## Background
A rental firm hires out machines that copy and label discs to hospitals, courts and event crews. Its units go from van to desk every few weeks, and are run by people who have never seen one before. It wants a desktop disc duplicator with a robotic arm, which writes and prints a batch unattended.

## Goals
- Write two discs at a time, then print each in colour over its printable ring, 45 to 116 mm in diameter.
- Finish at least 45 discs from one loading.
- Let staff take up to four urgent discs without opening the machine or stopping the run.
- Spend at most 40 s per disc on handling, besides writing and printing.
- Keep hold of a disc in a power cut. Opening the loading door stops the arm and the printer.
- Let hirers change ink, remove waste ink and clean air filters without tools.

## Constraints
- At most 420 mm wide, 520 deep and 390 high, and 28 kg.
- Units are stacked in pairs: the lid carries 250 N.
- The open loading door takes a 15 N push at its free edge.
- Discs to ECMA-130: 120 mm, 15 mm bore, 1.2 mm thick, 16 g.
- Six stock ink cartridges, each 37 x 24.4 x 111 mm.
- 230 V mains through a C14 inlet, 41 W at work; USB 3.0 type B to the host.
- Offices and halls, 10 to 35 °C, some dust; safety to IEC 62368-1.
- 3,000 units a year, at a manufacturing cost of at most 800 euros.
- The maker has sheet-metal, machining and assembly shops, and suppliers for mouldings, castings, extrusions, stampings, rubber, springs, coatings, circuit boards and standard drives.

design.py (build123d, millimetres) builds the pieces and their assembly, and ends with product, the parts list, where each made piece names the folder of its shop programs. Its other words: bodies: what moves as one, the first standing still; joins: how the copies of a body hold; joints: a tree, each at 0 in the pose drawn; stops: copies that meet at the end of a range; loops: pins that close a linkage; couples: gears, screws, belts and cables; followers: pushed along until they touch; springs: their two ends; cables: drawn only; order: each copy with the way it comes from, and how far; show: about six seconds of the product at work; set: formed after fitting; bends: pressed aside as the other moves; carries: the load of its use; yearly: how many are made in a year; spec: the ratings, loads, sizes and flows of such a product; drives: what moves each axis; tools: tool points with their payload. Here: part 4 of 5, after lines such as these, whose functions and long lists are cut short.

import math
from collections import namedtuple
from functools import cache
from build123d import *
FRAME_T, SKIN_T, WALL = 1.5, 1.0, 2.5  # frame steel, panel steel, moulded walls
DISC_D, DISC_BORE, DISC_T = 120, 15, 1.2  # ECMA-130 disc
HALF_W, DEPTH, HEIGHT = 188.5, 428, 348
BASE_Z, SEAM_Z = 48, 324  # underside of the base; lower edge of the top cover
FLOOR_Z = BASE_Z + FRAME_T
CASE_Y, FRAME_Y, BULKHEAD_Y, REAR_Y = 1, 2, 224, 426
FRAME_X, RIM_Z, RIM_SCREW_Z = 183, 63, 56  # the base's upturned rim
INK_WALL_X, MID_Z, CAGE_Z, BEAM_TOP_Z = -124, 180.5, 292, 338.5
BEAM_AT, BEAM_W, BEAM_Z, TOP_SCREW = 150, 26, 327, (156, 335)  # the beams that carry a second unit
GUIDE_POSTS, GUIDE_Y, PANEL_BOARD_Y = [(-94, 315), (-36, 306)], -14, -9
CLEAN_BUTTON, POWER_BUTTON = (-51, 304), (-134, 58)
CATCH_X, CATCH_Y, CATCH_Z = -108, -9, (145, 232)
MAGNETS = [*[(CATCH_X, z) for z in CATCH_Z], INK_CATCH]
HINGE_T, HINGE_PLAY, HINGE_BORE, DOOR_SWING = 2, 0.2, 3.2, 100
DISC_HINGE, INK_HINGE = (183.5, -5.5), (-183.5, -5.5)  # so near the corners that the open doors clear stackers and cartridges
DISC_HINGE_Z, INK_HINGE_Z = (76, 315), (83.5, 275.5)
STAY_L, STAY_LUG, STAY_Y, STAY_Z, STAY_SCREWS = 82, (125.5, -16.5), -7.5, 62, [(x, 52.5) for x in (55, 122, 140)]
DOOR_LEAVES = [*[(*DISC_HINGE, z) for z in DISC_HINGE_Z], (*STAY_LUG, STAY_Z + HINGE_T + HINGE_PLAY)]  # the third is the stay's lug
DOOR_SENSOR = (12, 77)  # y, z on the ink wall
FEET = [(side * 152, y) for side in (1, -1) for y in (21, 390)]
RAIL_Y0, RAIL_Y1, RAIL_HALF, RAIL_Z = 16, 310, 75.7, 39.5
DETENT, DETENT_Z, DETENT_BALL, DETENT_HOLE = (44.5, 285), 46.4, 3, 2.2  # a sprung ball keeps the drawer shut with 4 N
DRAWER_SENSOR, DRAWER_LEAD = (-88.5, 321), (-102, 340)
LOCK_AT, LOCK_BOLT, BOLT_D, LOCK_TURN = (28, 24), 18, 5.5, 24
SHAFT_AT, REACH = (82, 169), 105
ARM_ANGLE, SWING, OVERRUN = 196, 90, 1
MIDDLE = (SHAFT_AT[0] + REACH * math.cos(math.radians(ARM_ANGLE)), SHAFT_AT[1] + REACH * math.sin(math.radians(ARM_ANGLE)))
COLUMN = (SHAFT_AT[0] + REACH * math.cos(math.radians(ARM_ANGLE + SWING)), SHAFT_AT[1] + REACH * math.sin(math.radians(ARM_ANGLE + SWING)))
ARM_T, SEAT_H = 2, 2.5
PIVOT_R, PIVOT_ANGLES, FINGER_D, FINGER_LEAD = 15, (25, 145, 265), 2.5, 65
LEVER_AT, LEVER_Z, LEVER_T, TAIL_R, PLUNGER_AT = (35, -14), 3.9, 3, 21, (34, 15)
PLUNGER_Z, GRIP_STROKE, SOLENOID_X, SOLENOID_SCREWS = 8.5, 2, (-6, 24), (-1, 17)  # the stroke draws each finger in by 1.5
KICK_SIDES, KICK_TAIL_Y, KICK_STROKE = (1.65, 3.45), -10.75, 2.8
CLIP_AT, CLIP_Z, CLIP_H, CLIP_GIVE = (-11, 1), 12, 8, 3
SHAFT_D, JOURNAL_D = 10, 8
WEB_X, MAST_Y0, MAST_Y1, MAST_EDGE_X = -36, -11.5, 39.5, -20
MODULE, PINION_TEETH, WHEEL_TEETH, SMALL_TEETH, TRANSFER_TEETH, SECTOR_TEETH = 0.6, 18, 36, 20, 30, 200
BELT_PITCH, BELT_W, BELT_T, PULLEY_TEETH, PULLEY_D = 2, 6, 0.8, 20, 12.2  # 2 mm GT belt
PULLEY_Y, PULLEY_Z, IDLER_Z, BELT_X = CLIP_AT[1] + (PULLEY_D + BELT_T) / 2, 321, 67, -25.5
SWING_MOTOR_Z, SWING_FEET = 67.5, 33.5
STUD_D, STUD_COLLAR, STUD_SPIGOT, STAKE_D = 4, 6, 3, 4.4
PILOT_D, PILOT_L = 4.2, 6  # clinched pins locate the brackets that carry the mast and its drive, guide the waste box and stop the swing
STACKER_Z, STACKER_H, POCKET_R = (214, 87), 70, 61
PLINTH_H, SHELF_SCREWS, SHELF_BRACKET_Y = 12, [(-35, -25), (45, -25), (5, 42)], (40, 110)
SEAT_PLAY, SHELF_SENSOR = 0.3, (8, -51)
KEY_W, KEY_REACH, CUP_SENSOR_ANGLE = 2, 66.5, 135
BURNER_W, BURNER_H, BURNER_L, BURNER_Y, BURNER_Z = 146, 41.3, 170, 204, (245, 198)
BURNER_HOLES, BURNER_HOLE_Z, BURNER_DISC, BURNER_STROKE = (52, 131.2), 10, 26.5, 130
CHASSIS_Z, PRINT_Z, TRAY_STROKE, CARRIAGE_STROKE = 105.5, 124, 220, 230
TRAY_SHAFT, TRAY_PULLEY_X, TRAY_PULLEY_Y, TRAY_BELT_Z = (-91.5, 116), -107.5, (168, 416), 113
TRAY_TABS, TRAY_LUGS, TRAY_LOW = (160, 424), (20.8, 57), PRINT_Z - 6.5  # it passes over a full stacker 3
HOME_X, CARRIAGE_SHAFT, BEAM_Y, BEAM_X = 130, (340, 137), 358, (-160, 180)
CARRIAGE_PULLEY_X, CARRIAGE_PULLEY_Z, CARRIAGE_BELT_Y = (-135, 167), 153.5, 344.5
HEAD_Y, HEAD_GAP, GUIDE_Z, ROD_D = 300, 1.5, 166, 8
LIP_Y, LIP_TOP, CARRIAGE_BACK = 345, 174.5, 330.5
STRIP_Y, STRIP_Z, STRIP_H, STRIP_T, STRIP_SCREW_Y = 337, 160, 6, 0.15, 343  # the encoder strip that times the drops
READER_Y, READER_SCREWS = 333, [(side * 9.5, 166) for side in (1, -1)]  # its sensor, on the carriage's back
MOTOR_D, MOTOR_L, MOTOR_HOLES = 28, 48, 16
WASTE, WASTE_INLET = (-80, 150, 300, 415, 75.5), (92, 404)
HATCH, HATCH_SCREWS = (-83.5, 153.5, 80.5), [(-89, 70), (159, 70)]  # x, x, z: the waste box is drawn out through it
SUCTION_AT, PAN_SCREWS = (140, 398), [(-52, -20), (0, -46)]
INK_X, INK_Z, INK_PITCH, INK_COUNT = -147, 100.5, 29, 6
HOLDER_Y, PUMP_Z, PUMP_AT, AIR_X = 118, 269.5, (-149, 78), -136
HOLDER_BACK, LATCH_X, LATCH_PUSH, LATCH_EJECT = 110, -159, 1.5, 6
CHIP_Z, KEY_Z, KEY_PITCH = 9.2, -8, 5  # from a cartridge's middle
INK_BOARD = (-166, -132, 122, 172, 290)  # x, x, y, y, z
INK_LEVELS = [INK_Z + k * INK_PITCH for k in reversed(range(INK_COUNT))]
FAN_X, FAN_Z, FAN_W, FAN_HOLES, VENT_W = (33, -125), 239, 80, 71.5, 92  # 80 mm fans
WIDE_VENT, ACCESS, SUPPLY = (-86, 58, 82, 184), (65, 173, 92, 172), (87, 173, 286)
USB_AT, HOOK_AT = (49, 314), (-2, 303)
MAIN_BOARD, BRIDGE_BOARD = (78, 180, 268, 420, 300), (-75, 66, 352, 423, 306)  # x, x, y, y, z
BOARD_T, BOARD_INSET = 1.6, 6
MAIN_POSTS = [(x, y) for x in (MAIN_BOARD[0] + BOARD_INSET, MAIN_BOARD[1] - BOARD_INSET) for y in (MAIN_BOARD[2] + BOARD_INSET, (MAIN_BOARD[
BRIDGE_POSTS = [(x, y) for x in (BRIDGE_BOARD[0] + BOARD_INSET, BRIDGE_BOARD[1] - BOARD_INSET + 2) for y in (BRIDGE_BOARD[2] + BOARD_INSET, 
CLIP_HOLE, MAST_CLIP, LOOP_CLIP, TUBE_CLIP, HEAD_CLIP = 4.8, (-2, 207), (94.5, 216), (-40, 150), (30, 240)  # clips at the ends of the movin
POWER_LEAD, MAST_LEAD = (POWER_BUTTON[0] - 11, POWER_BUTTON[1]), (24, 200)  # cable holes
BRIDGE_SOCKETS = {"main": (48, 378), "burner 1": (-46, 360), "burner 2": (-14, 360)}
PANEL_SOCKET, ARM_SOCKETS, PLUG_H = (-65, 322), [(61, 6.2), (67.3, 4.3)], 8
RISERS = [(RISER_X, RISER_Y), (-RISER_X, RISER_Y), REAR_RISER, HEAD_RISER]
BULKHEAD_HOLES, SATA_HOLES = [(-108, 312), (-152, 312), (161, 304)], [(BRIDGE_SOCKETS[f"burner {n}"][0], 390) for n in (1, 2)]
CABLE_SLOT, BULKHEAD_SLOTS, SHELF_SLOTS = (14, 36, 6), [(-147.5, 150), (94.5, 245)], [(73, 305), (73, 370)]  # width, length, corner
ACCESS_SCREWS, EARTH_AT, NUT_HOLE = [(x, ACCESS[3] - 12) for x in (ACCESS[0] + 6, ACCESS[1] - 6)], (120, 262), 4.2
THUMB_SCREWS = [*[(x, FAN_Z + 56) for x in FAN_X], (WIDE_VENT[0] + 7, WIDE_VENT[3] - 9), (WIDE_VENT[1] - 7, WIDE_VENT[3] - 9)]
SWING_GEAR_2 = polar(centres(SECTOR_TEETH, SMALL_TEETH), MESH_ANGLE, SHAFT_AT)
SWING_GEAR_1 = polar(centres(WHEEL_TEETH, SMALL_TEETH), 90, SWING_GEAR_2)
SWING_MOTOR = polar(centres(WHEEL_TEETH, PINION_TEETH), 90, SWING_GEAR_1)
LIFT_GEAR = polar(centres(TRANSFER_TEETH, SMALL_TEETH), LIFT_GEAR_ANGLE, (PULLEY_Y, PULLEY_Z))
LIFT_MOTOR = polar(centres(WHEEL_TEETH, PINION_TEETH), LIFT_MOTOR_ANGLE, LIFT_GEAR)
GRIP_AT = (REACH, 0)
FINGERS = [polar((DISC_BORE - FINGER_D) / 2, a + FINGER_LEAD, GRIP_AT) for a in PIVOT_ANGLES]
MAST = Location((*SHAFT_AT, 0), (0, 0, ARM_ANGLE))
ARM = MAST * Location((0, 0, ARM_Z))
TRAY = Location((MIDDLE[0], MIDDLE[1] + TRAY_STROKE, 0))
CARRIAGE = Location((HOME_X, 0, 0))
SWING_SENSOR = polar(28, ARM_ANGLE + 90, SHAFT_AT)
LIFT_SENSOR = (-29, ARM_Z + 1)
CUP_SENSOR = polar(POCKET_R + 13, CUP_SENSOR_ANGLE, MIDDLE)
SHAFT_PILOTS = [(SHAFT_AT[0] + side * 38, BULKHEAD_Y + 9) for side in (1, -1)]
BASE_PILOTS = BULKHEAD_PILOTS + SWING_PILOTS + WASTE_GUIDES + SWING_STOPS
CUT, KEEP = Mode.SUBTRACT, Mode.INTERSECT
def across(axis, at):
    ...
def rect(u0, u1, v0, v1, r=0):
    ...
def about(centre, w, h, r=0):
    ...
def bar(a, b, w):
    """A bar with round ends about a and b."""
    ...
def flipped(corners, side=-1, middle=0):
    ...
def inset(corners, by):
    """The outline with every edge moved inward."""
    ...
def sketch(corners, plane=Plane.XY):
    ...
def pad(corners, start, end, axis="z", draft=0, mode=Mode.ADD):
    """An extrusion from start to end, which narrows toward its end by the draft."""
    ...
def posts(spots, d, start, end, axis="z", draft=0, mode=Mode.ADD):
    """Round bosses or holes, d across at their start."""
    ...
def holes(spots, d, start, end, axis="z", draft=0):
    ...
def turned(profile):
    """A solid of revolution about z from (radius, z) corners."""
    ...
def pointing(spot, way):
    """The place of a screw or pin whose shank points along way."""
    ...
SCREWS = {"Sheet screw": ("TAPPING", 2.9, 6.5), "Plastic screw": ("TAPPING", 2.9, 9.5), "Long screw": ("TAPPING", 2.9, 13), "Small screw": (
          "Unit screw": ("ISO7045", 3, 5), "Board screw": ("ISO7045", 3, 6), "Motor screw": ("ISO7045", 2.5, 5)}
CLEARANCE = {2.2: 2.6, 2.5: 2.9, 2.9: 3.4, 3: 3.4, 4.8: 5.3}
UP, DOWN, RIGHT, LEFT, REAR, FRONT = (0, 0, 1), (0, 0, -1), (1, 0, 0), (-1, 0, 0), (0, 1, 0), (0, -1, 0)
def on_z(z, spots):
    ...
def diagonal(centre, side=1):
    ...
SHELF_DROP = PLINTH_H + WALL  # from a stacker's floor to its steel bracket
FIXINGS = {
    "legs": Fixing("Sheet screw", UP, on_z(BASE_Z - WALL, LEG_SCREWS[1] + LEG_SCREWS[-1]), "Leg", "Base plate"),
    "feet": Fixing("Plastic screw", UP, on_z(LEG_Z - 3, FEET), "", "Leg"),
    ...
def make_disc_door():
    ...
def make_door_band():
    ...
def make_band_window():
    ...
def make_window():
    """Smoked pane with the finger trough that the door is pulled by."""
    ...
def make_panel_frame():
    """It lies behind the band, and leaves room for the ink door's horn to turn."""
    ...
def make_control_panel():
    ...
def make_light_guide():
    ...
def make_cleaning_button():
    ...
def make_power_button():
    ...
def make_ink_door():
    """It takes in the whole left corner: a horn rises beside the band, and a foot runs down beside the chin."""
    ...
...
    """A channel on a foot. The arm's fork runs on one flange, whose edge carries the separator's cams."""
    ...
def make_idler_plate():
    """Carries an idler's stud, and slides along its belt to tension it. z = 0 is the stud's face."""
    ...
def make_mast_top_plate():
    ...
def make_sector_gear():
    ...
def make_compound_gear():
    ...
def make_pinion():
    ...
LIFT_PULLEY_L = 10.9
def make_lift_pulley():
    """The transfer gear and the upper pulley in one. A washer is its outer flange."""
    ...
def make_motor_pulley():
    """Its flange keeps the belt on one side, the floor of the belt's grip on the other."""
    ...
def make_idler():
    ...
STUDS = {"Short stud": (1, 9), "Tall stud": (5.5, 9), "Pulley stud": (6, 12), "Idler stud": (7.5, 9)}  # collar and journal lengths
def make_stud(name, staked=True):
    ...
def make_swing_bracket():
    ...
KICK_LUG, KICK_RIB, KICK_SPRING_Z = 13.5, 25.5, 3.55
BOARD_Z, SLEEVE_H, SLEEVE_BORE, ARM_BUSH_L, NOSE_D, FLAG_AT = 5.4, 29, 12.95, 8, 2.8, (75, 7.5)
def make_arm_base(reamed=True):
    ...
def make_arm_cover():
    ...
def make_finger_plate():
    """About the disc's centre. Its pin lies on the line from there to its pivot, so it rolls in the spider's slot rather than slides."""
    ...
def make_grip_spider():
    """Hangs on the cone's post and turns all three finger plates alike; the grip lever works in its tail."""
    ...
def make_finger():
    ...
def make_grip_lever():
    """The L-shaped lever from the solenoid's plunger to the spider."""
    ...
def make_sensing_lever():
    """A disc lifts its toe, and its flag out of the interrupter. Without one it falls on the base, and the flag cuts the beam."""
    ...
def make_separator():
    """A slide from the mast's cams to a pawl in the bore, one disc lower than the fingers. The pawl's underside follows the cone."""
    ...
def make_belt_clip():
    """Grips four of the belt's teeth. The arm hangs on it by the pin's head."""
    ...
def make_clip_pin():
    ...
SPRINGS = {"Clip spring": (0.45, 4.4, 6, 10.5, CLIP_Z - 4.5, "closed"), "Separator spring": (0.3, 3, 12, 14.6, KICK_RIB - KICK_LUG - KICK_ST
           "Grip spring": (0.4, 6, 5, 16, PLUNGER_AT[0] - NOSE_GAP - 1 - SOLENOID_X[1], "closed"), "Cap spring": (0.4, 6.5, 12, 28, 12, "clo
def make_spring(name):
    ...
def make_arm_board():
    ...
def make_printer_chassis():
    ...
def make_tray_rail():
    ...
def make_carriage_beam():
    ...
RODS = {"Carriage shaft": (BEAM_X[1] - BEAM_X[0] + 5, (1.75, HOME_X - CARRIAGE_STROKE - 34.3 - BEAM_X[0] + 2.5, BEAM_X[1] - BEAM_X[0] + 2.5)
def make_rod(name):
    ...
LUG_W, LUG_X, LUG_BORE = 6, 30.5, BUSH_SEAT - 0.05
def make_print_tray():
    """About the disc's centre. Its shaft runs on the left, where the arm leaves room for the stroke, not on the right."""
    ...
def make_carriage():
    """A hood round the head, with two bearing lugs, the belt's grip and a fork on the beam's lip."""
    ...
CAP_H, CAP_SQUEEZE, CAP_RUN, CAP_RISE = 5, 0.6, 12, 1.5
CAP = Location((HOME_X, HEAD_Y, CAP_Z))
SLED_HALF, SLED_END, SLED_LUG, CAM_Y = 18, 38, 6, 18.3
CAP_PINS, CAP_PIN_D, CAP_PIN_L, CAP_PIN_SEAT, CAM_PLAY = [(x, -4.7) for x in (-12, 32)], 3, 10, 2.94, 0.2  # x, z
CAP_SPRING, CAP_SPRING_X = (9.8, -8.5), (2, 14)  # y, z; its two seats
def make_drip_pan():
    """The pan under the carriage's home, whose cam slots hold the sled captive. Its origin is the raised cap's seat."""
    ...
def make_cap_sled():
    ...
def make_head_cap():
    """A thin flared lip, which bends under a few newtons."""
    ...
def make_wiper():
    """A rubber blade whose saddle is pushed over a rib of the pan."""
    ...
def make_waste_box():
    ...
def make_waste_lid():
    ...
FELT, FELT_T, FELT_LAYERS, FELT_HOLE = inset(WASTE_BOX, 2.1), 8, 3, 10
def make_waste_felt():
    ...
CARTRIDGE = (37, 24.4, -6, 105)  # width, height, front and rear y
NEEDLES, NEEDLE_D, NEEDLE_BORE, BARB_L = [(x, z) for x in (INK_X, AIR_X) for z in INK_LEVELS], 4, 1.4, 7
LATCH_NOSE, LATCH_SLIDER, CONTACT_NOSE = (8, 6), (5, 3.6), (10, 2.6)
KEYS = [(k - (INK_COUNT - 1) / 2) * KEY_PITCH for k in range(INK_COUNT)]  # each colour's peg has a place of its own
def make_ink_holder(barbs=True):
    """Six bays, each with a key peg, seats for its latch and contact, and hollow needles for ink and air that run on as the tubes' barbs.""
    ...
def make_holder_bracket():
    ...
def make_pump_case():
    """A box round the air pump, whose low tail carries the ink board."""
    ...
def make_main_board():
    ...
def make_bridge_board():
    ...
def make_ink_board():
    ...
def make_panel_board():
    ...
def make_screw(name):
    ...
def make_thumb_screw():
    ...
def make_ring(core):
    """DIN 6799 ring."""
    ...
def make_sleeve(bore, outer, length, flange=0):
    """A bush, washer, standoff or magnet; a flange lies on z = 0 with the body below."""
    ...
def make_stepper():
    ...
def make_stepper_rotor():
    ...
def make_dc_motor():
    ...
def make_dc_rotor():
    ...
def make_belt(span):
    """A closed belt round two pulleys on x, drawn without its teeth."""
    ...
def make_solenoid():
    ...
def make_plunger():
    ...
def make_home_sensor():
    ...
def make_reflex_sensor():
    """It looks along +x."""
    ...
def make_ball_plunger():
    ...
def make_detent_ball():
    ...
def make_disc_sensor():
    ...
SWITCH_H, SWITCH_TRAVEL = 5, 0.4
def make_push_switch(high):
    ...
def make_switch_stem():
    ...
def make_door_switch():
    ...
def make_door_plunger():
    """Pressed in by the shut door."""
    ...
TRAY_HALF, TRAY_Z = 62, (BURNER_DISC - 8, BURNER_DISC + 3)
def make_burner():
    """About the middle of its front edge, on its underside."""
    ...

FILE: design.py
def make_burner_tray():
    centre = (0, MIDDLE[1] + BURNER_STROKE - BURNER_Y)
    with BuildPart() as tray:
        pad(rect(-TRAY_HALF, TRAY_HALF, 2.5, BURNER_L - 4.5), *TRAY_Z)
        pad(rect(-TRAY_HALF, TRAY_HALF, 0, 2.5), TRAY_Z[0] - 2, TRAY_Z[1] + 4)
        holes([centre], DISC_D + 1, BURNER_DISC, TRAY_Z[1])
        holes([centre], 81, BURNER_DISC - 1.5, BURNER_DISC)
        pad([(-24, centre[1] - 24, 23), (24, centre[1] - 24, 23), (24, 135, 3), (-24, 135, 3)], *TRAY_Z, mode=CUT)
    return tray.part


def make_print_head():
    low = PRINT_Z + HEAD_GAP
    with BuildPart() as head:
        pad(rect(-30, 30, HEAD_Y - 24, 328, 2), low + 4, 166)
        pad(about((0, HEAD_Y), 38, 38, 2), low, low + 4)
        holes([s[::2] for s in FIXINGS["head"].spots], 3, 328, 323, "y")
    return head.part


def make_encoder_strip():
    """Its ears are folded round the beam's ends; the right one has a slot to tension it."""
    (x0, x1), end = BEAM_X, STRIP_SCREW_Y + 5
    with BuildPart() as scale:
        pad(rect(x0 - STRIP_T, x1 + STRIP_T, STRIP_Y - STRIP_T, end), STRIP_Z - STRIP_H / 2, STRIP_Z + STRIP_H / 2)
        pad(rect(x0, x1, STRIP_Y, end), 0, LIP_TOP, mode=CUT)
        holes([(STRIP_SCREW_Y, STRIP_Z)], CLEARANCE[2.2], x0 - 1, x0, "x")
        pad(bar((STRIP_SCREW_Y - 0.8, STRIP_Z), (STRIP_SCREW_Y + 0.8, STRIP_Z), CLEARANCE[2.2]), x1, x1 + 1, "x", mode=CUT)
    return scale.part


def make_strip_sensor():
    low, top = STRIP_Z - 2, READER_SCREWS[0][1] + 3
    with BuildPart() as sensor:
        pad(rect(-6, 6, low, top), READER_Y, STRIP_Y + 4.5, "y")
        pad(bar(*READER_SCREWS, 6), READER_Y, READER_Y + 2, "y")
        pad(rect(-6, 6, low, STRIP_Z + STRIP_H / 2 + 1), STRIP_Y - 0.9, STRIP_Y + 0.8, "y", mode=CUT)
        holes(READER_SCREWS, CLEARANCE[2.2], READER_Y, READER_Y + 2, "y")
    return sensor.part


def make_pump(d, length, feet):
    """A motor and its pump head on a foot, along y."""
    with BuildPart() as pump:
        pad(about((0, 0), d, 2 * feet + 10, 3), 0, 2)
        pad(rect(-d / 2, d / 2, -length / 2, 14 - length / 2, 2), 2, d + 3)
        posts([(0, d / 2 + 2)], d - 3, 14 - length / 2, length / 2, "y")
        holes([(0, s * feet) for s in (1, -1)], CLEARANCE[2.9], 0, 2)
    return pump.part


def make_cartridge(key):
    w, h, front, rear = CARTRIDGE
    with BuildPart() as cartridge:
        pad(about((0, 0), w, h, 1.5), front, rear, "y")
        holes([(0, 0), (AIR_X - INK_X, 0)], NEEDLE_D, rear, rear - 8, "y")  # its rubber seals
        holes([(key, KEY_Z)], 3.6, rear, rear - 10, "y")
        holes([(0, 0)], 6, front, front + 0.6, "y")
        pad(rect(-6, 6, rear - 12, rear), CHIP_Z, h / 2, mode=CUT)  # its chip lies on this step
        for side in (1, -1):  # the latch's jaws hook behind the head of the rib between these pockets
            pad(flipped([(1, rear), (1, rear - 2.5), (0.6, rear - 2.5), (0.6, rear - 4), (3.2, rear - 4), (3.2, rear)], side, LATCH_X - INK_X), -2, 2, mode=CUT)
    return cartridge.part


def make_ink_latch():
    """Its collar is shut in between holder and bracket."""
    with BuildPart() as latch:
        pad(about((0, 0), *LATCH_NOSE), HOLDER_BACK - WALL, HOLDER_Y + 12, "y")
        pad(about((0, 0), 11, 9), HOLDER_BACK, HOLDER_Y, "y")
        pad(inset(about((0, 0), *LATCH_SLIDER), -0.05), HOLDER_BACK - WALL, HOLDER_Y, "y", mode=CUT)
        pad(inset(about((0, 0), *LATCH_SLIDER), -0.6), HOLDER_Y - LATCH_EJECT, HOLDER_Y + 2 + LATCH_PUSH, "y", mode=CUT)
    return latch.part


def make_latch_slider():
    rear = CARTRIDGE[3]
    with BuildPart() as slider:
        pad(about((0, 0), *LATCH_SLIDER), rear - 4, HOLDER_Y, "y")
        pad(inset(about((0, 0), *LATCH_SLIDER), -0.5), HOLDER_Y, HOLDER_Y + 2, "y")
        jaw = [(1.05, rear), (1.05, rear - 2.55), (0.6, rear - 2.55), (0.6, rear - 3), (1.2, rear - 4)]
        pad(jaw + flipped(jaw)[::-1], -2, 2, mode=CUT)
    return slider.part


def make_chip_contact():
    """Its springs wipe the cartridge's chip; its collar is shut in like the latch's."""
    middle = (0, CHIP_Z + CONTACT_NOSE[1] / 2)
    with BuildPart() as contact:
        pad(about(middle, *CONTACT_NOSE), CARTRIDGE[3] - 8, HOLDER_BACK, "y")
        pad(about(middle, 13, 5.6), HOLDER_BACK, HOLDER_Y, "y")
    return contact.part


def make_supply():
    x0, x1, y0 = SUPPLY
    inlet, floor = [(103.5, 242), (114.5, 242), (119.5, 247), (119.5, 261), (114.5, 266), (103.5, 266)], REAR_Y - 15
    with BuildPart() as supply:
        pad(rect(x0, x1, y0, REAR_Y), MID_Z, CAGE_Z)
        pad(rect(100, 123, 236, 272, 1), REAR_Y, REAR_Y + 2, "y")
        pad(inlet, REAR_Y + 2, floor, "y", mode=CUT)  # IEC 60320 C14
        posts([(122, 226)], 5, REAR_Y, REAR_Y + 2, "y")  # its earth screw
        for x, z, length in ((109.5, 247, 12), (113.5, 254, 15), (109.5, 261, 12)):
            pad(about((x, z), 4, 2), floor, floor + length, "y")
        posts([(110, 222)], 11, REAR_Y, REAR_Y + 5, "y")  # fuse
        holes([(130 + 7 * i + 3.5 * (k % 2), 196 + 6.5 * k) for i in range(5) for k in range(13)], 5, REAR_Y, REAR_Y - 2, "y")
        holes([s[::2] for s in FIXINGS["supply"].spots], 3, REAR_Y, REAR_Y - 5, "y")
    return supply.part


FAN_T, FAN_BORE = 25, 4.3  # a standard 80 mm fan, and the holes in its corners


def make_fan():
    with BuildPart() as frame:
        pad(about((0, 0), FAN_W, FAN_W, 4), 0, FAN_T)
        holes([(0, 0)], FAN_W - 3, 0, FAN_T)
        for angle in (45, 135):
            pad(rotated(rect(-40, 40, -1.5, 1.5), angle), 0, 2.5)
        posts([(0, 0)], 32, 0, 2.5)
        posts([(0, 0)], 8, 2.5, 18)
        holes([(sx * FAN_HOLES / 2, sy * FAN_HOLES / 2) for sx in (1, -1) for sy in (1, -1)], FAN_BORE, 0, FAN_T)
    return frame.part


def make_impeller():
    with BuildPart() as impeller:
        posts([(0, 0)], 32, 3, FAN_T - 2)
        for k in range(7):
            plane = Plane.YZ.rotated((0, 0, 360 * k / 7))
            extrude(sketch([(-7, 5), (-5.6, 5), (7, 21), (5.6, 21)], plane.offset(13)), amount=23.5, dir=plane.z_dir)
        holes([(0, 0)], 8.1, 3, 18.1)
    return impeller.part


def barb(sheet):
    """A split stem that snaps into a hole in sheet."""
    posts([(0, 0)], CLIP_HOLE - 0.1, 0, -sheet - 0.05)
    posts([(0, 0)], CLIP_HOLE + 0.6, -sheet - 0.05, -sheet - 4, draft=12)
    pad(about((0, 0), 2.4, 5.8), 0, -sheet - 4, mode=CUT)


def make_cable_hook():
    with BuildPart() as hook:
        pad([(-6, 0), (7, 0), (7, 9), (-3, 9), (-3, 7.5), (5.5, 7.5), (5.5, 1.5), (-6, 1.5)], -6, 6, "x")
        barb(SKIN_T)
    return hook.part


def make_cable_clip(width):
    with BuildPart() as clip:
        pad(rect(-width / 2 - 1.2, width / 2 + 1.2, 0, 8.7, 1), -3, 3, "y")
        pad(rect(-width / 2, width / 2, 1.5, 7.5, 0.5), -3, 3, "y", mode=CUT)
        barb(FRAME_T)
    return clip.part


def make_earth_tag():
    with BuildPart() as tag:
        posts([(0, 0)], 7, 0, 0.8)
        pad(rect(-1.7, 1.7, 0, 13), 0, 0.8)
        posts([(0, 2)], 3.4, 7, 13, "y")
        holes([(0, 0)], 3.2, 0, 0.8)
    return tag.part


def make_slot_grommet():
    slot = about((0, 0), *CABLE_SLOT)
    with BuildPart() as grommet:
        pad(slot, 0, FRAME_T)
        for face, end in ((0, -1.2), (FRAME_T, FRAME_T + 1.2)):
            pad(inset(slot, -1.2), face, end, draft=40)
        pad(inset(slot, 1.5), -1.2, FRAME_T + 1.2, mode=CUT)
    return grommet.part


def make_grommet(hole):
    """z = 0 is one face of the sheet."""
    with BuildPart() as grommet:
        r, lip, bore = hole / 2, hole / 2 + 1.2, hole / 2 - 1.5
        turned([(bore, -1.2), (r, -1.2), (lip, -0.4), (lip, 0), (r, 0), (r, FRAME_T), (lip, FRAME_T), (lip, FRAME_T + 0.4), (r, FRAME_T + 1.2), (bore, FRAME_T + 1.2)])
    return grommet.part


def make_curved_washer():
    with BuildPart() as washer:
        pad([(-4.5, -0.1), (0, 0.95, 14), (4.5, -0.1), (4.5, 0.05), (0, 1.1, 14.15), (-4.5, 0.05)], -5, 5, "y")
        posts([(0, 0)], 8, -1, 2, mode=KEEP)
        holes([(0, 0)], STUD_D + 0.2, -1, 2)
    return washer.part


def make_usb_socket():
    with BuildPart() as socket:
        pad(rect(-6, 6, 0, 13), -16, 0, "y")
        half = [(4.2, 1.2), (4.2, 7.2), (3.2, 8.4), (3.2, 12)]
        pad(half + flipped(half)[::-1], 0, -9, "y", mode=CUT)
        pad(about((0, 4.8), 5.6, 3.2), -9, -0.5, "y")
    return socket.part


def make_sata_socket():
    """Upright, with the L-shaped blade that keys its plug."""
    with BuildPart() as socket:
        pad(about((0, 0), 16.9, 6, 0.5), 0, PLUG_H - 2)
        pad(about((0, 0), 14.3, 4.6), 1, PLUG_H - 2, mode=CUT)
        pad([(-5.2, -0.6), (5.2, -0.6), (5.2, 1.8), (4, 1.8), (4, 0.6), (-5.2, 0.6)], 1, PLUG_H - 2)
    return socket.part


def make_disc():
    return make_sleeve(DISC_BORE, DISC_D, DISC_T)


# ---------------------------------------------------------------- Places
def meshed(first, turn, teeth, second, second_teeth):
    """The turn of a gear at second that meshes with one at first."""
    toward = math.degrees(math.atan2(second[1] - first[1], second[0] - first[0]))
    return toward + 180 - (180 - (toward - turn) * teeth) / second_teeth


def standing(spot, z, turn=0):
    return Location((*spot[:2], z), (0, 0, turn))


def hanging(spot, z, turn=0):
    return standing(spot, z, turn) * Rot(180, 0, 0)


def on_web(spot, x, turn=0):
    """On the mast, facing the arm."""
    return MAST * across("x", x).location * standing(spot, 0, turn)


def facing_front(spot, y, turn=0):
    return across("y", y).location * standing(spot, 0, turn)


def facing_rear(spot, y):
    return Plane((spot[0], y, spot[1]), (-1, 0, 0), REAR).location


def along_x(x, spot, turn=0):
    return across("x", x).location * standing(spot, 0, turn)


def screw_places(name):
    return [f.frame * pointing(spot, f.way) for f in FIXINGS.values() if f.screw == name for spot in f.spots]


GEAR_2_TURN = meshed(SHAFT_AT, ARM_ANGLE, SECTOR_TEETH, SWING_GEAR_2, SMALL_TEETH)
GEAR_1_TURN = meshed(SWING_GEAR_2, GEAR_2_TURN, WHEEL_TEETH, SWING_GEAR_1, SMALL_TEETH)
SWING_PINION_TURN = meshed(SWING_GEAR_1, GEAR_1_TURN, WHEEL_TEETH, SWING_MOTOR, PINION_TEETH)
LIFT_GEAR_TURN = meshed((PULLEY_Y, PULLEY_Z), 0, TRANSFER_TEETH, LIFT_GEAR, SMALL_TEETH)
LIFT_PINION_TURN = meshed(LIFT_GEAR, LIFT_GEAR_TURN, WHEEL_TEETH, LIFT_MOTOR, PINION_TEETH)
STEPPERS = [hanging(SWING_MOTOR, SWING_MOTOR_Z), on_web(LIFT_MOTOR, WEB_X - FRAME_T)]
DC_MOTORS = [facing_front((CARRIAGE_PULLEY_X[0], CARRIAGE_PULLEY_Z), BEAM_Y + FRAME_T, 90), standing((TRAY_PULLEY_X, TRAY_PULLEY_Y[0]), CHASSIS_Z - FRAME_T)]
STUD_PLACES = {"Short stud": [standing(SWING_GEAR_2, FLOOR_Z), on_web(LIFT_GEAR, WEB_X), standing(LOCK_AT, FLOOR_Z)],
               "Tall stud": [standing(SWING_GEAR_1, FLOOR_Z)], "Pulley stud": [on_web((PULLEY_Y, PULLEY_Z), WEB_X)],
               "Idler stud": [on_web((PULLEY_Y, IDLER_Z), WEB_X + FRAME_T, 90), facing_front((CARRIAGE_PULLEY_X[1], CARRIAGE_PULLEY_Z), BEAM_Y + FRAME_T, 180),
                              standing((TRAY_PULLEY_X, TRAY_PULLEY_Y[1]), CHASSIS_Z - FRAME_T, -90)]}
STUD_RINGS = [place * Location((0, 0, sum(STUDS[name]) + 0.225), (0, 0, 180 * (name == "Idler stud"))) for name, places in STUD_PLACES.items() for place in places]
ROD_PLACES = {"Carriage shaft": along_x(BEAM_X[0] - 2.5, CARRIAGE_SHAFT, -90), "Tray shaft": Plane((TRAY_SHAFT[0], TRAY_TABS[0] - 1.8, TRAY_SHAFT[1]), DOWN, REAR).location}
ROD_RINGS = [ROD_PLACES[name] * Pos(0, 0, z + 0.025) for name, (_, grooves) in RODS.items() for z in grooves]
HINGES = [*[Location(spot) for spot in DOOR_LEAVES], *[Location((*INK_HINGE, z), (0, turn, 0)) for z, turn in zip(INK_HINGE_Z, (0, 180))], Location((stay_pin(0), STAY_Y, STAY_Z))]
STAY = standing(STAY_LUG, STAY_Z, math.degrees(math.atan2(STAY_Y - STAY_LUG[1], stay_pin(0) - STAY_LUG[0])))
HINGE_PINS = [place * hanging((0, 0), HINGE_T + HINGE_PLAY) for place in HINGES]
BURNERS = [Location((MIDDLE[0], BURNER_Y, z)) for z in BURNER_Z]
FANS = [facing_front((x, FAN_Z), REAR_Y) for x in FAN_X]
WIDE_AT = ((WIDE_VENT[0] + WIDE_VENT[1]) / 2, (WIDE_VENT[2] + WIDE_VENT[3]) / 2)
WIDE_GROMMETS = [standing(spot, z - FRAME_T) for z, spots in ((MID_Z, RISERS), (CHASSIS_Z, RISERS[:2]), (CAGE_Z + FRAME_T, SATA_HOLES)) for spot in spots]
SMALL_GROMMETS = [facing_rear(POWER_LEAD, FRAME_Y), on_web(MAST_LEAD, WEB_X - FRAME_T), standing(DRAWER_LEAD, BASE_Z), standing(WASTE_INLET, CHASSIS_Z - FRAME_T)]
HOME_SENSORS = [standing(SWING_SENSOR, FLOOR_Z, ARM_ANGLE - 90), MAST * facing_front(LIFT_SENSOR, MAST_Y1 - FRAME_T), hanging(DRAWER_SENSOR, BASE_Z, -90)]
SHELF_EYE = standing(SHELF_SENSOR, WALL, -90)
EYES = [*[standing(COLUMN, z - SHELF_DROP) * SHELF_EYE for z in STACKER_Z], standing(CUP_SENSOR, FLOOR_Z, CUP_SENSOR_ANGLE - 180), Plane((INK_WALL_X, *DOOR_SENSOR), FRONT, LEFT).location]
BALL_Z = BASE_Z - math.sqrt(DETENT_BALL ** 2 - DETENT_HOLE ** 2) / 2
SLOT_GROMMETS = [*[facing_rear(spot, BULKHEAD_Y) for spot in BULKHEAD_SLOTS], *[standing(spot, CAGE_Z) for spot in SHELF_SLOTS]]
CABLE_CLIPS = [on_web(MAST_CLIP, WEB_X - FRAME_T) * Rot(180, 0, 0), facing_front(LOOP_CLIP, BULKHEAD_Y), hanging(HEAD_CLIP, MID_Z - FRAME_T, 90)]
CLINCH_PLACES = [*[facing_front(spot, REAR_Y) for spot in THUMB_SCREWS + ACCESS_SCREWS], hanging(EARTH_AT, MID_Z - FRAME_T),
                 *[hanging((COLUMN[0] + x, COLUMN[1] + y), z - SHELF_DROP - FRAME_T) for z in STACKER_Z for x, y in SHELF_SCREWS], *[facing_front(spot, REAR_Y) for spot in HATCH_SCREWS]]
POWER_SWITCH_H = 8.3
BUTTONS = [facing_front(CLEAN_BUTTON, PANEL_BOARD_Y - SWITCH_H), facing_front(POWER_BUTTON, FRAME_Y - POWER_SWITCH_H)]  # the switches' tops
LOCK = standing(LOCK_AT, FLOOR_Z + 1, -LOCK_TURN / 2)
INKS = {"Cyan": "#1f8fd6", "Light cyan": "#8cc4ee", "Light magenta": "#f0a3bb", "Magenta": "#d6127e", "Yellow": "#f4e11c", "Black": "#1b1b1b"}

if __name__ == "__main__":
    screw = {name: make_screw(name) for name in SCREWS}
    stud = {name: make_stud(name) for name in STUDS}
    foot, rail, stacker, shelf, shelf_bracket = make_foot(), make_drawer_rail(), make_stacker(), make_stacker_shelf(), make_shelf_bracket()
    upright, top_beam = make_upright(), make_top_beam()
    door_leaf, door_bracket, hinge_pin = make_door_leaf(), make_door_bracket(), make_hinge_pin()
    finger_plate, idler_plate, pilot_pin = make_finger_plate(), make_idler_plate(), make_sleeve(3, PILOT_D, PILOT_L)
    latch, slider, contact, eye, sata = make_ink_latch(), make_latch_slider(), make_chip_contact(), make_reflex_sensor(), make_sata_socket()
    compound, pinion, idler, motor_pulley, finger = make_compound_gear(), make_pinion(), make_idler(), make_motor_pulley(), make_finger()
    stepper, stepper_rotor, dc_motor, dc_rotor = make_stepper(), make_stepper_rotor(), make_dc_motor(), make_dc_rotor()
    burner, burner_tray, fan, impeller, vent, filter_mat = make_burner(), make_burner_tray(), make_fan(), make_impeller(), make_square_vent(), make_square_filter()
    felt, sensor, thumb_screw, stem = make_waste_felt(), make_home_sensor(), make_thumb_screw(), make_switch_stem()
    small_ring, stud_ring, rod_ring = make_ring(2.3), make_ring(3.2), make_ring(6)
    mast_bush, arm_bush, rod_bush = make_sleeve(JOURNAL_D, BUSH_SEAT, 4.5, (14, 1)), make_sleeve(SHAFT_D, 13, ARM_BUSH_L), make_sleeve(ROD_D, BUSH_SEAT, LUG_W)
    cap_pin = make_sleeve(0, CAP_PIN_D, CAP_PIN_L)
    clinch, magnet = make_sleeve(3, 4.2, 0.9, (6.3, 1.5)), make_sleeve(0, 6, 3)
    low_post, high_post = make_sleeve(3, 4.2, MAIN_BOARD[4] - CAGE_Z), make_sleeve(3, 4.2, BRIDGE_BOARD[4] - CAGE_Z)
    assembly = Compound(children=[
        Location() * make_base_plate(),  # Base plate-1
        Location() * make_front_frame(),  # Front frame-1
        Location() * make_bulkhead(),  # Bulkhead-1
        Location() * make_ink_wall(),  # Ink wall-1
        *[Pos(x, 0, 0) * upright for x in (0, -2 * FRAME_X - FRAME_T)],  # Upright
        *[Pos(x, 0, 0) * top_beam for x in (BEAM_AT, -BEAM_AT)],  # Top beam
        Location() * make_shaft_bracket(),  # Shaft bracket-1
        Location() * make_middle_shelf(),  # Middle shelf-1
        Location() * make_burner_cage(),  # Burner cage-1
        Location() * make_board_shelf(),  # Board shelf-1
        Location() * make_right_panel(),  # Right panel-1
        Location() * make_left_panel(),  # Left panel-1
        Location() * make_top_cover(),  # Top cover-1
        Location() * make_rear_panel(),  # Rear panel-1
        Location() * make_access_cover(),  # Access cover-1
        Location() * make_waste_cover(),  # Waste cover-1
        *[facing_rear((x, FAN_Z), REAR_Y + SKIN_T) * vent for x in FAN_X],  # Square vent
        *[facing_rear((x, FAN_Z), REAR_Y + SKIN_T) * filter_mat for x in FAN_X],  # Square filter
        facing_rear(WIDE_AT, REAR_Y + SKIN_T) * make_wide_vent(),  # Wide vent-1
        facing_rear(WIDE_AT, REAR_Y + SKIN_T) * make_wide_filter(),  # Wide filter-1
        *[facing_rear(spot, REAR_Y + SKIN_T + 2) * thumb_screw for spot in THUMB_SCREWS],  # Thumb screw
        *[facing_rear(spot, DEPTH) * thumb_screw for spot in HATCH_SCREWS],  # Thumb screw
        *[standing(spot, BASE_Z) * pilot_pin for spot in BASE_PILOTS],  # Pilot pin
        *[standing(spot, BEAM_TOP_Z - FRAME_T) * pilot_pin for spot in SHAFT_PILOTS],  # Pilot pin
        *[place * clinch for place in CLINCH_PLACES],  # Clinch nut
        standing(EARTH_AT, MID_Z) * make_earth_tag(),  # Earth tag-1
        *[place * make_cable_clip(14) for place in CABLE_CLIPS],  # Cable clip
        facing_rear(TUBE_CLIP, BULKHEAD_Y + FRAME_T) * Rot(0, 0, 90) * make_cable_clip(27),  # Tube clip-1
        *[facing_rear(spot, BULKHEAD_Y) * make_grommet(20) for spot in BULKHEAD_HOLES],  # Large grommet
        *[place * make_slot_grommet() for place in SLOT_GROMMETS],  # Slot grommet
        facing_rear(HOOK_AT, REAR_Y + SKIN_T) * make_cable_hook(),  # Cable hook-1
        *[place * fan for place in FANS],  # Fan
        *[place * impeller for place in FANS],  # Impeller
        Location() * make_right_leg(),  # Right leg-1
        Location() * make_left_leg(),  # Left leg-1
        *[standing(spot, 0) * foot for spot in FEET],  # Foot
        Location() * make_drawer(),  # Drawer-1
        Location() * make_drawer_cap(),  # Drawer cap-1
        standing(DETENT, DETENT_Z) * make_ball_plunger(),  # Ball plunger-1
        standing(DETENT, BALL_Z) * make_detent_ball(),  # Detent ball-1
        *[standing((MIDDLE[0], (RAIL_Y0 + RAIL_Y1) / 2), 0, turn) * rail for turn in (0, 180)],  # Drawer rail
        LOCK * make_lock_lever(),  # Lock lever-1
        LOCK * Pos(0, 0, 8.5) * make_curved_washer(),  # Wave washer-1
        Location() * make_disc_door(),  # Disc door-1
        Location() * make_door_band(),  # Door band-1
        Location() * make_band_window(),  # Band window-1
        Location() * make_window(),  # Window-1
        Location() * make_ink_door(),  # Ink door-1
        Location() * make_front_pillar(),  # Front pillar-1
        Location() * make_panel_frame(),  # Panel frame-1
        Location() * make_control_panel(),  # Control panel-1
        Location() * make_light_guide(),  # Light guide-1
        facing_front((0, 0), PANEL_BOARD_Y + BOARD_T) * make_panel_board(),  # Panel board-1
        BUTTONS[0] * Pos(0, 0, -SWITCH_H) * make_push_switch(SWITCH_H),  # Cleaning switch-1
        BUTTONS[0] * stem,  # Cleaning stem-1
        BUTTONS[0] * Pos(0, 0, 1) * make_cleaning_button(),  # Cleaning button-1
        BUTTONS[1] * Pos(0, 0, -POWER_SWITCH_H) * make_push_switch(POWER_SWITCH_H),  # Power switch-1
        BUTTONS[1] * stem,  # Power stem-1
        BUTTONS[1] * Pos(0, 0, 1) * make_power_button(),  # Power button-1
        Location() * make_door_switch(),  # Door switch-1
        Location() * make_door_plunger(),  # Door plunger-1
        *[place * make_grommet(16) for place in WIDE_GROMMETS],  # Wide grommet
        *[place * make_grommet(10) for place in SMALL_GROMMETS],  # Small grommet
        *[facing_front(spot, CATCH_Y + 3) * magnet for spot in MAGNETS],  # Magnet
        *[place * door_leaf for place in HINGES[:3]],  # Door leaf
        *[place * door_bracket for place in HINGES[:2]],  # Door bracket
        Location() * make_stay_rail(),  # Stay rail-1
        STAY * make_door_stay(),  # Door stay-1
        HINGES[3] * make_left_leaf(),  # Left leaf-1
        HINGES[3] * make_left_bracket(),  # Left bracket-1
        HINGES[4] * make_right_leaf(),  # Right leaf-1
        HINGES[4] * make_right_bracket(),  # Right bracket-1
        *[place * hinge_pin for place in HINGE_PINS],  # Hinge pin
        *[place * Pos(0, 0, 2 * (HINGE_T + HINGE_PLAY) + 0.125) * small_ring for place in HINGE_PINS],  # Hinge ring
        Location() * make_deck(),  # Deck-1
        Location() * make_bay_wall(),  # Bay wall-1
        Location() * make_printer_cover(),  # Printer cover-1
        standing(MIDDLE, FLOOR_Z) * make_stacker_3(),  # Stacker 3-1
        *[standing(COLUMN, z) * stacker for z in STACKER_Z],  # Stacker
        *[standing(COLUMN, z - SHELF_DROP) * shelf for z in STACKER_Z],  # Stacker shelf
        *[standing(COLUMN, z - SHELF_DROP) * shelf_bracket for z in STACKER_Z],  # Shelf bracket
        *[standing(SHAFT_AT, z) * mast_bush for z in (FLOOR_Z, BEAM_TOP_Z + FRAME_T)],  # Mast bush

        MAST * make_guide_shaft(),  # Guide shaft-1
        MAST * make_mast(),  # Mast-1
        MAST * make_mast_top_plate(),  # Mast top plate-1
        *[place * idler_plate for place in STUD_PLACES["Idler stud"]],  # Idler plate
        MAST * make_sector_gear(),  # Sector gear-1
        Location() * make_swing_bracket(),  # Swing bracket-1
        *[place * stepper for place in STEPPERS],  # Stepper
        *[place * stepper_rotor for place in STEPPERS],  # Stepper rotor
        hanging(SWING_MOTOR, SWING_MOTOR_Z - 2.5, SWING_PINION_TURN) * pinion,  # Pinion-1
        on_web(LIFT_MOTOR, WEB_X + 1, LIFT_PINION_TURN) * pinion,  # Pinion-2
        hanging(SWING_GEAR_1, FLOOR_Z + sum(STUDS["Tall stud"]), GEAR_1_TURN) * compound,  # Compound gear-1
        hanging(SWING_GEAR_2, FLOOR_Z + sum(STUDS["Short stud"]), GEAR_2_TURN) * compound,  # Compound gear-2
        on_web(LIFT_GEAR, WEB_X + STUDS["Short stud"][0], LIFT_GEAR_TURN) * compound,  # Compound gear-3
        STUD_PLACES["Pulley stud"][0] * Pos(0, 0, STUDS["Pulley stud"][0]) * make_lift_pulley(),  # Lift pulley-1
        STUD_PLACES["Pulley stud"][0] * Pos(0, 0, STUDS["Pulley stud"][0] + LIFT_PULLEY_L + 0.15) * make_sleeve(4.3, 15, 1),  # Belt washer-1
        *[place * Pos(0, 0, STUDS["Idler stud"][0]) * idler for place in STUD_PLACES["Idler stud"]],  # Idler
        on_web((PULLEY_Y, IDLER_Z), BELT_X, 90) * make_belt(PULLEY_Z - IDLER_Z),  # Lift belt-1
        *[place * stud["Short stud"] for place in STUD_PLACES["Short stud"]],  # Short stud
        STUD_PLACES["Tall stud"][0] * stud["Tall stud"],  # Tall stud-1
        STUD_PLACES["Pulley stud"][0] * stud["Pulley stud"],  # Pulley stud-1
        *[place * stud["Idler stud"] for place in STUD_PLACES["Idler stud"]],  # Idler stud
        *[place * stud_ring for place in STUD_RINGS],  # Stud ring
        *[place * sensor for place in HOME_SENSORS],  # Home sensor
        *[place * eye for place in EYES],  # Reflex sensor
        ARM * make_arm_base(),  # Arm base-1
        ARM * make_arm_cover(),  # Arm cover-1
        *[ARM * Pos(0, 0, z) * arm_bush for z in (0, SLEEVE_H - ARM_BUSH_L)],  # Arm bush
        *[ARM * standing(GRIP_AT, 0, angle) * finger_plate for angle in PIVOT_ANGLES],  # Finger plate
        ARM * standing(GRIP_AT, 0) * make_grip_spider(),  # Grip spider-1
        *[ARM * standing(spot, 0) * finger for spot in FINGERS],  # Finger
        ARM * along_x(SOLENOID_X[1], (PLUNGER_AT[1], PLUNGER_Z)) * make_spring("Grip spring"),  # Grip spring-1
        ARM * make_grip_lever(),  # Grip lever-1
        ARM * make_solenoid(),  # Solenoid-1
        ARM * make_plunger(),  # Plunger-1
        ARM * make_sensing_lever(),  # Sensing lever-1
        ARM * Pos(0, 0, BOARD_Z) * make_arm_board(),  # Arm board-1
        ARM * standing(FLAG_AT, BOARD_Z + BOARD_T) * make_disc_sensor(),  # Disc sensor-1
        ARM * Pos(KICK_STROKE, 0, 0) * make_separator(),  # Separator-1
        ARM * along_x(KICK_LUG + KICK_STROKE, (KICK_TAIL_Y, KICK_SPRING_Z)) * make_spring("Separator spring"),  # Separator spring-1
        ARM * Pos(0, 0, CLIP_Z) * make_belt_clip(),  # Belt clip-1
        ARM * standing(CLIP_AT, 0) * make_clip_pin(),  # Clip pin-1
        ARM * standing(CLIP_AT, -0.525) * make_ring(1.9),  # Clip ring-1
        ARM * standing(CLIP_AT, 4.5) * make_spring("Clip spring"),  # Clip spring-1
        ARM * standing(GRIP_AT, -SEAT_H - DISC_T) * make_disc(),  # Disc-1
        *[place * burner for place in BURNERS],  # Burner
        *[place * burner_tray for place in BURNERS],  # Burner tray
        Location() * make_printer_chassis(),  # Printer chassis-1
        Location() * make_tray_rail(),  # Tray rail-1
        Location() * make_carriage_beam(),  # Carriage beam-1
        ROD_PLACES["Carriage shaft"] * make_rod("Carriage shaft"),  # Carriage shaft-1
        ROD_PLACES["Tray shaft"] * make_rod("Tray shaft"),  # Tray shaft-1
        *[place * rod_ring for place in ROD_RINGS],  # Shaft ring
        TRAY * make_print_tray(),  # Print tray-1
        CARRIAGE * make_carriage(),  # Carriage-1
        CARRIAGE * make_print_head(),  # Print head-1
        CARRIAGE * make_strip_sensor(),  # Strip sensor-1
        Location() * make_encoder_strip(),  # Encoder strip-1
        *[along_x(HOME_X + side * LUG_X - LUG_W / 2, CARRIAGE_SHAFT) * rod_bush for side in (1, -1)],  # Slide bush
        *[facing_rear(TRAY_SHAFT, TRAY.position.Y + y) * rod_bush for y in TRAY_LUGS],  # Slide bush
        *[place * dc_motor for place in DC_MOTORS],  # Printer motor
        *[place * dc_rotor for place in DC_MOTORS],  # Printer rotor
        *[place * Pos(0, 0, TRAY_BELT_Z - CHASSIS_Z) * motor_pulley for place in DC_MOTORS],  # Motor pulley
        facing_front((CARRIAGE_PULLEY_X[0], CARRIAGE_PULLEY_Z), CARRIAGE_BELT_Y + BELT_W) * make_belt(CARRIAGE_PULLEY_X[1] - CARRIAGE_PULLEY_X[0]),  # Carriage belt-1
        standing((TRAY_PULLEY_X, TRAY_PULLEY_Y[0]), TRAY_BELT_Z, 90) * make_belt(TRAY_PULLEY_Y[1] - TRAY_PULLEY_Y[0]),  # Tray belt-1
        CAP * make_drip_pan(),  # Drip pan-1
        CAP * make_cap_sled(),  # Cap sled-1
        *[CAP * pointing((x, side * (SLED_HALF - SLED_LUG), z), (0, -side, 0)) * cap_pin for side in (1, -1) for x, z in CAP_PINS],  # Cap pin
        CAP * make_head_cap(),  # Head cap-1
        CAP * make_wiper(),  # Wiper-1
        CAP * along_x(CAP_SPRING_X[0], CAP_SPRING) * make_spring("Cap spring"),  # Cap spring-1
        standing(SUCTION_AT, CHASSIS_Z, -90) * make_pump(28, 38, 25),  # Suction pump-1
        Location() * make_waste_box(),  # Waste box-1
        Location() * make_waste_lid(),  # Waste lid-1
        *[Pos(0, 0, FLOOR_Z + 2 + k * FELT_T) * felt for k in range(FELT_LAYERS)],  # Waste felt
        Location() * make_holder_bracket(),  # Holder bracket-1
        Location() * make_ink_holder(),  # Ink holder-1
        *[Pos(LATCH_X, 0, z) * latch for z in INK_LEVELS],  # Ink latch
        *[Pos(LATCH_X, 0, z) * slider for z in INK_LEVELS],  # Latch slider
        *[Pos(INK_X, 0, z) * contact for z in INK_LEVELS],  # Chip contact
        Location() * make_pump_case(),  # Pump case-1
        standing(PUMP_AT, PUMP_Z + 2) * make_pump(32, 42, 27),  # Air pump-1
        Pos(0, 0, INK_BOARD[4]) * make_ink_board(),  # Ink board-1
        Pos(INK_X, 0, INK_LEVELS[0]) * make_cartridge(KEYS[0]),  # Cyan cartridge-1
        Pos(INK_X, 0, INK_LEVELS[1]) * make_cartridge(KEYS[1]),  # Light cyan cartridge-1
        Pos(INK_X, 0, INK_LEVELS[2]) * make_cartridge(KEYS[2]),  # Light magenta cartridge-1
        Pos(INK_X, 0, INK_LEVELS[3]) * make_cartridge(KEYS[3]),  # Magenta cartridge-1
        Pos(INK_X, 0, INK_LEVELS[4]) * make_cartridge(KEYS[4]),  # Yellow cartridge-1
        Pos(INK_X, 0, INK_LEVELS[5]) * make_cartridge(KEYS[5]),  # Black cartridge-1
        Location() * make_supply(),  # Supply-1
        Pos(0, 0, MAIN_BOARD[4]) * make_main_board(),  # Main board-1
        Pos(0, 0, BRIDGE_BOARD[4]) * make_bridge_board(),  # Bridge board-1
        Pos(USB_AT[0], REAR_Y + SKIN_T, BRIDGE_BOARD[4] + BOARD_T) * make_usb_socket(),  # USB socket-1
        *[standing(BRIDGE_SOCKETS[f"burner {n}"], BRIDGE_BOARD[4] + BOARD_T, 180) * sata for n in (1, 2)],  # SATA socket
        *[standing(spot, CAGE_Z) * low_post for spot in MAIN_POSTS],  # Low standoff
        *[standing(spot, CAGE_Z) * high_post for spot in BRIDGE_POSTS],  # High standoff
        *[place * screw["Sheet screw"] for place in screw_places("Sheet screw")],  # Sheet screw
        *[place * screw["Plastic screw"] for place in screw_places("Plastic screw")],  # Plastic screw
        *[place * screw["Long screw"] for place in screw_places("Long screw")],  # Long screw
        *[place * screw["Small screw"] for place in screw_places("Small screw")],  # Small screw
        *[place * screw["Fan screw"] for place in screw_places("Fan screw")],  # Fan screw
        *[place * screw["Unit screw"] for place in screw_places("Unit screw")],  # Unit screw
        *[place * screw["Board screw"] for place in screw_places("Board screw")],  # Board screw
        *[place * screw["Motor screw"] for place in screw_places("Motor screw")],  # Motor screw
    ])


# ---------------------------------------------------------------- Product
GREY, NAVY, DARK, INNER, WHITE = "#c3c4c8 plastic", "#252b3f plastic", "#3b3e3f plastic", "#a9a9a6 plastic", "#ecebe4 plastic"
GALVANISED, PAINTED, FREE_CUTTING, RIVET_STEEL, POM = "galvanised steel DX51D", "steel DC01", "free-cutting steel 11SMnPb30", "cold-heading steel C10C", "acetal (POM)"


def made(material, finish, *names):
    return {name: {"folder": name.lower().replace(" ", "_"), "material": material, "finish": finish} for name in names}


def bought(name, finish, material, grams, threads=()):
    return {"bought": name, "finish": finish, "material": material, "grams": grams, **({"threads": list(threads)} if threads else {})}


def tapped(d, pitch, spots, way, depth):
    return [{"male": False, "d": d, "pitch": pitch, "from": list(s), "to": list(Vector(s) + Vector(way) * depth)} for s in spots]


def all_of(name, *numbers):
    return [f"{name}-{n}" for n in numbers]


def screws_of(fixing):
    name, before = FIXINGS[fixing].screw, 0
    for key, f in FIXINGS.items():
        if key == fixing:
            return all_of(name, *range(before + 1, before + len(f.spots) + 1))
        before += len(f.spots) * (f.screw == name)


def point(frame, *spot):
    return list((frame * Location(spot)).position)


def heading(frame, way):
    return list((frame * Location(way)).position - frame.position)


def put(copies, way=None, travel=0):
    step = {"put": [copies] if isinstance(copies, str) else copies}
    return {**step, "from": list(way), "travel": travel} if way else step


def led(copy, *moves):
    return {"put": [copy], "path": [list(m) for m in moves]}


def screwed(*fixings, travel=0):
    return [put(screws_of(name), heading(FIXINGS[name].frame, -Vector(FIXINGS[name].way)), travel or SCREWS[FIXINGS[name].screw][2] + 2) for name in fixings]


def clipped(copy, place):
    """A ring is pushed on from the side, open end first."""
    return put(copy, heading(place, LEFT), 9)


def group(name, *steps):
    return {"group": name, "steps": list(steps)}


def hinge(name, on, at, axis=UP, **more):
    return {"name": name, "type": "hinge", "on": on, "moves": name, "at": list(at), "axis": list(axis), **more}


def slide(name, on, at, axis, travel, **more):
    return {"name": name, "type": "slide", "on": on, "moves": name, "at": list(at), "axis": list(axis), "range": list(travel), **more}


ARM_X, ARM_Y = heading(MAST, RIGHT), heading(MAST, REAR)
BACK_X, BACK_Y_WAY = heading(MAST, LEFT), heading(MAST, FRONT)
CAP_TRAVEL = math.hypot(CAP_RUN, CAP_RISE)
PER_MM = 360 / (PULLEY_TEETH * BELT_PITCH)  # degrees of a pulley for each mm of belt
STEPPER = "stepper motor NEMA 17, 42 x 28, 1.8 deg, 0.16 N m, 0.7 A"
DC_MOTOR = "DC motor 24 V 10 W, 0.035 N m, knurled D shaft, with 600-line encoder"
BURNER = "half-height SATA DVD burner, 5 V and 12 V, with motor tray"
SOLENOID = "open-frame pull solenoid 24 V 14 W at 10% duty, 4 N over 3 mm, with stroke stop and 115 C thermal fuse"
LATCH = "push-push latch with 12 N ejector spring, 1.5 push and 6 throw"
BALL_PLUNGER = "press-in ball plunger 4 x 5, 3 to 6 N"
FAN = "fan with brushless motor, 80 x 80 x 25, 24 V 1.5 W"
CARTRIDGES = [f"{ink} cartridge-1" for ink in INKS]
LEAVES = [*all_of("Door leaf", 1, 2, 3), "Left leaf-1", "Right leaf-1"]
BRACKETS = ["Door bracket-1", "Door bracket-2", "Door stay-1", "Left bracket-1", "Right bracket-1"]
BAYS = [f"{ink.lower()} bay" for ink in INKS]
BAY_NUMBERS = range(1, INK_COUNT + 1)
PLATES = all_of("Finger plate", 1, 2, 3)
PLATE_JOINTS = ["finger 1", "finger 2", "finger 3"]

PIECES = {
    **made(GALVANISED, "zinc steel", "Base plate", "Front frame", "Ink wall", "Upright", "Top beam", "Shaft bracket", "Middle shelf", "Burner cage", "Board shelf", "Rear panel", "Access cover", "Waste cover",
           "Drawer rail", "Door leaf", "Door bracket", "Stay rail", "Door stay", "Right leaf", "Left leaf", "Right bracket", "Left bracket", "Shelf bracket", "Mast", "Mast top plate", "Idler plate", "Swing bracket", "Printer chassis", "Tray rail", "Carriage beam", "Holder bracket"),
    **made(PAINTED, "#c8c9cc paint", "Right panel", "Left panel", "Top cover"),
    **made(PAINTED, "#3b3e3f paint", "Bulkhead"),
    **made("ABS V0", GREY, "Disc door", "Ink door", "Front pillar", "Panel frame"),
    **made("ABS V0", NAVY, "Door band", "Control panel", "Cleaning button"),
    **made("ABS V0", DARK, "Right leg", "Left leg", "Drawer", "Drawer cap", "Square vent", "Wide vent", "Deck", "Bay wall", "Printer cover", "Pump case"),
    **made("ABS", INNER, "Stacker", "Stacker shelf", "Stacker 3"),
    **made("ABS V0", INNER, "Arm cover"),
    **made("ABS", WHITE, "Power button"),
    **made("PC", "#303236 clear", "Window", "Band window"),
    **made("PC", "clear", "Light guide"),
    **made("PBT-GF30", "black plastic", "Arm base", "Carriage", "Print tray"),
    **made(POM, WHITE, "Lock lever", "Sector gear", "Compound gear", "Lift pulley", "Motor pulley", "Idler", "Finger plate", "Grip spider", "Grip lever", "Separator", "Belt clip", "Cap sled"),
    **made(POM, "black plastic", "Sensing lever"),
    **made("PP", "black plastic", "Drip pan", "Waste box", "Waste lid", "Ink holder"),
    **made("rubber EPDM", "black rubber", "Foot", "Head cap", "Wiper"),
    **made("foam", "#2a2a2a foam", "Square filter", "Wide filter"),
    **made("felt", "white felt", "Waste felt"),
    **made("stainless steel 303", "stainless steel", "Finger", "Clip pin"),
    **made(FREE_CUTTING, "nickel", "Hinge pin"), **made(RIVET_STEEL, "nickel", *STUDS),
    **made("steel C45", "steel", "Guide shaft", *RODS),
    **made("brass C360", "brass", "Pinion"),
    **made("stainless steel 304", "stainless steel", *SPRINGS),
    **made("FR4", "green", "Main board", "Bridge board", "Panel board", "Arm board", "Ink board"),
    **{name: {"bought": f"{kind} {'M' * (kind != 'TAPPING')}{d}x{length}"} for name, (kind, d, length) in SCREWS.items()},
    "Clip ring": {"bought": "DIN6799 1.9"}, "Hinge ring": {"bought": "DIN6799 2.3"}, "Stud ring": {"bought": "DIN6799 3.2"}, "Shaft ring": {"bought": "DIN6799 6"},
    "Wave washer": {**bought("light curved spring washer 4.2 x 8 x 0.15, 8 N", "stainless steel", "spring steel", 0.05), "flexible": True},
    "Cap pin": {"bought": f"ISO2338 {CAP_PIN_D}x{CAP_PIN_L}"},
    "Clinch nut": {"bought": "CLINCH M3"}, "Pilot pin": {"bought": f"STANDOFF M3x{PILOT_L}"}, "Low standoff": {"bought": "STANDOFF M3x8"}, "High standoff": {"bought": "STANDOFF M3x14"}, "Magnet": {"bought": "MAGNET 6x3"},
    "Thumb screw": bought("knurled thumb screw M3 x 6", "nickel", "brass", 3, [{"male": True, "d": 3, "pitch": 0.5, "from": [0, 0, 0], "to": [0, 0, -6]}]),
    "Cable hook": bought("push-in nylon cable hook for a 4.8 hole", WHITE, "PA6", 1),
    "Belt washer": bought("large washer 4.3 x 15 x 1", "zinc steel", "steel", 1.3),
    "Mast bush": bought("flanged sintered bronze bush 8 x 11 x 5.5", "bronze", "sintered bronze", 2),
    "Arm bush": bought("sintered bronze bush 10 x 13 x 8", "bronze", "sintered bronze", 3),
    "Slide bush": bought("sintered bronze bush 8 x 11 x 6", "bronze", "sintered bronze", 2),
    "Stepper": bought(STEPPER, "blackened steel", "steel", 125, tapped(3, 0.5, on_z(0, diagonal((0, 0)) + diagonal((0, 0), -1)), DOWN, 5)),
    "Stepper rotor": bought(STEPPER, "steel", "steel", 45),
    "Printer motor": bought(DC_MOTOR, "zinc steel", "steel", 65, tapped(2.5, 0.45, [(s * MOTOR_HOLES / 2, 0, 0) for s in (1, -1)], DOWN, 4.5)),
    "Printer rotor": bought(DC_MOTOR, "steel", "steel", 25),
    **{f"{name} belt": bought(f"closed timing belt 2GT, 6 wide, {2 * round(span + PULLEY_TEETH * BELT_PITCH / 2)} long", "black rubber", "rubber", 5)
       for name, span in (("Lift", PULLEY_Z - IDLER_Z), ("Carriage", CARRIAGE_PULLEY_X[1] - CARRIAGE_PULLEY_X[0]), ("Tray", TRAY_PULLEY_Y[1] - TRAY_PULLEY_Y[0]))},
    "Solenoid": bought(SOLENOID, "zinc steel", "steel", 22, tapped(2.5, 0.45, on_z(ARM_T, [s[:2] for s in FIXINGS["solenoid"].spots]), UP, 3.8)),
    "Plunger": bought(SOLENOID, "nickel", "steel", 3),
    "Home sensor": bought("slotted photo-interrupter 5 V with plug", "black plastic", "PC", 1),
    "Reflex sensor": bought("reflective photo sensor 3.3 to 5 V, 5 mm range, with plug", "black plastic", "PC", 1),
    "Ink latch": bought(LATCH, "black plastic", POM, 1.2), "Latch slider": bought(LATCH, WHITE, POM, 0.4),
    "Chip contact": bought("spring contact block for a cartridge's chip, 4 ways, with plug", "black plastic", "PA6", 0.8),
    "Ball plunger": bought(BALL_PLUNGER, "stainless steel", "stainless steel 303", 0.3), "Detent ball": bought(BALL_PLUNGER, "stainless steel", "stainless steel 420", 0.1),
    "Disc sensor": bought("slotted photo-interrupter 5 V for boards", "black plastic", "PC", 0.3),
    **{f"{name} {part}": bought(f"{kind}, 8 x 8, with return spring", "black plastic", "PA6", 0.4) for name, kind in (("Cleaning", "push switch for boards"), ("Power", "push switch with leads")) for part in ("switch", "stem")},
    **{name: bought("plunger changeover microswitch 30 V 0.1 A, gold contacts, with return spring", "black plastic", "PA6", grams) for name, grams in (("Door switch", 2), ("Door plunger", 0.1))},
    **{name: bought(f"rubber grommet for a {d} hole in 1.5 sheet", "black rubber", "rubber", grams) for name, d, grams in (("Large grommet", 20, 0.9), ("Wide grommet", 16, 0.7), ("Small grommet", 10, 0.3))},
    "Slot grommet": bought("oval rubber grommet for a 14 x 36 slot in 1.5 sheet", "black rubber", "rubber", 1.2),
    **{name: bought(f"push-in nylon saddle clip, {width} wide, for a 4.8 hole", WHITE, "PA6", grams) for name, width, grams in (("Cable clip", 14, 0.5), ("Tube clip", 27, 0.8))},
    "Earth tag": bought("toothed ring terminal M3", "tin", "brass", 0.5),
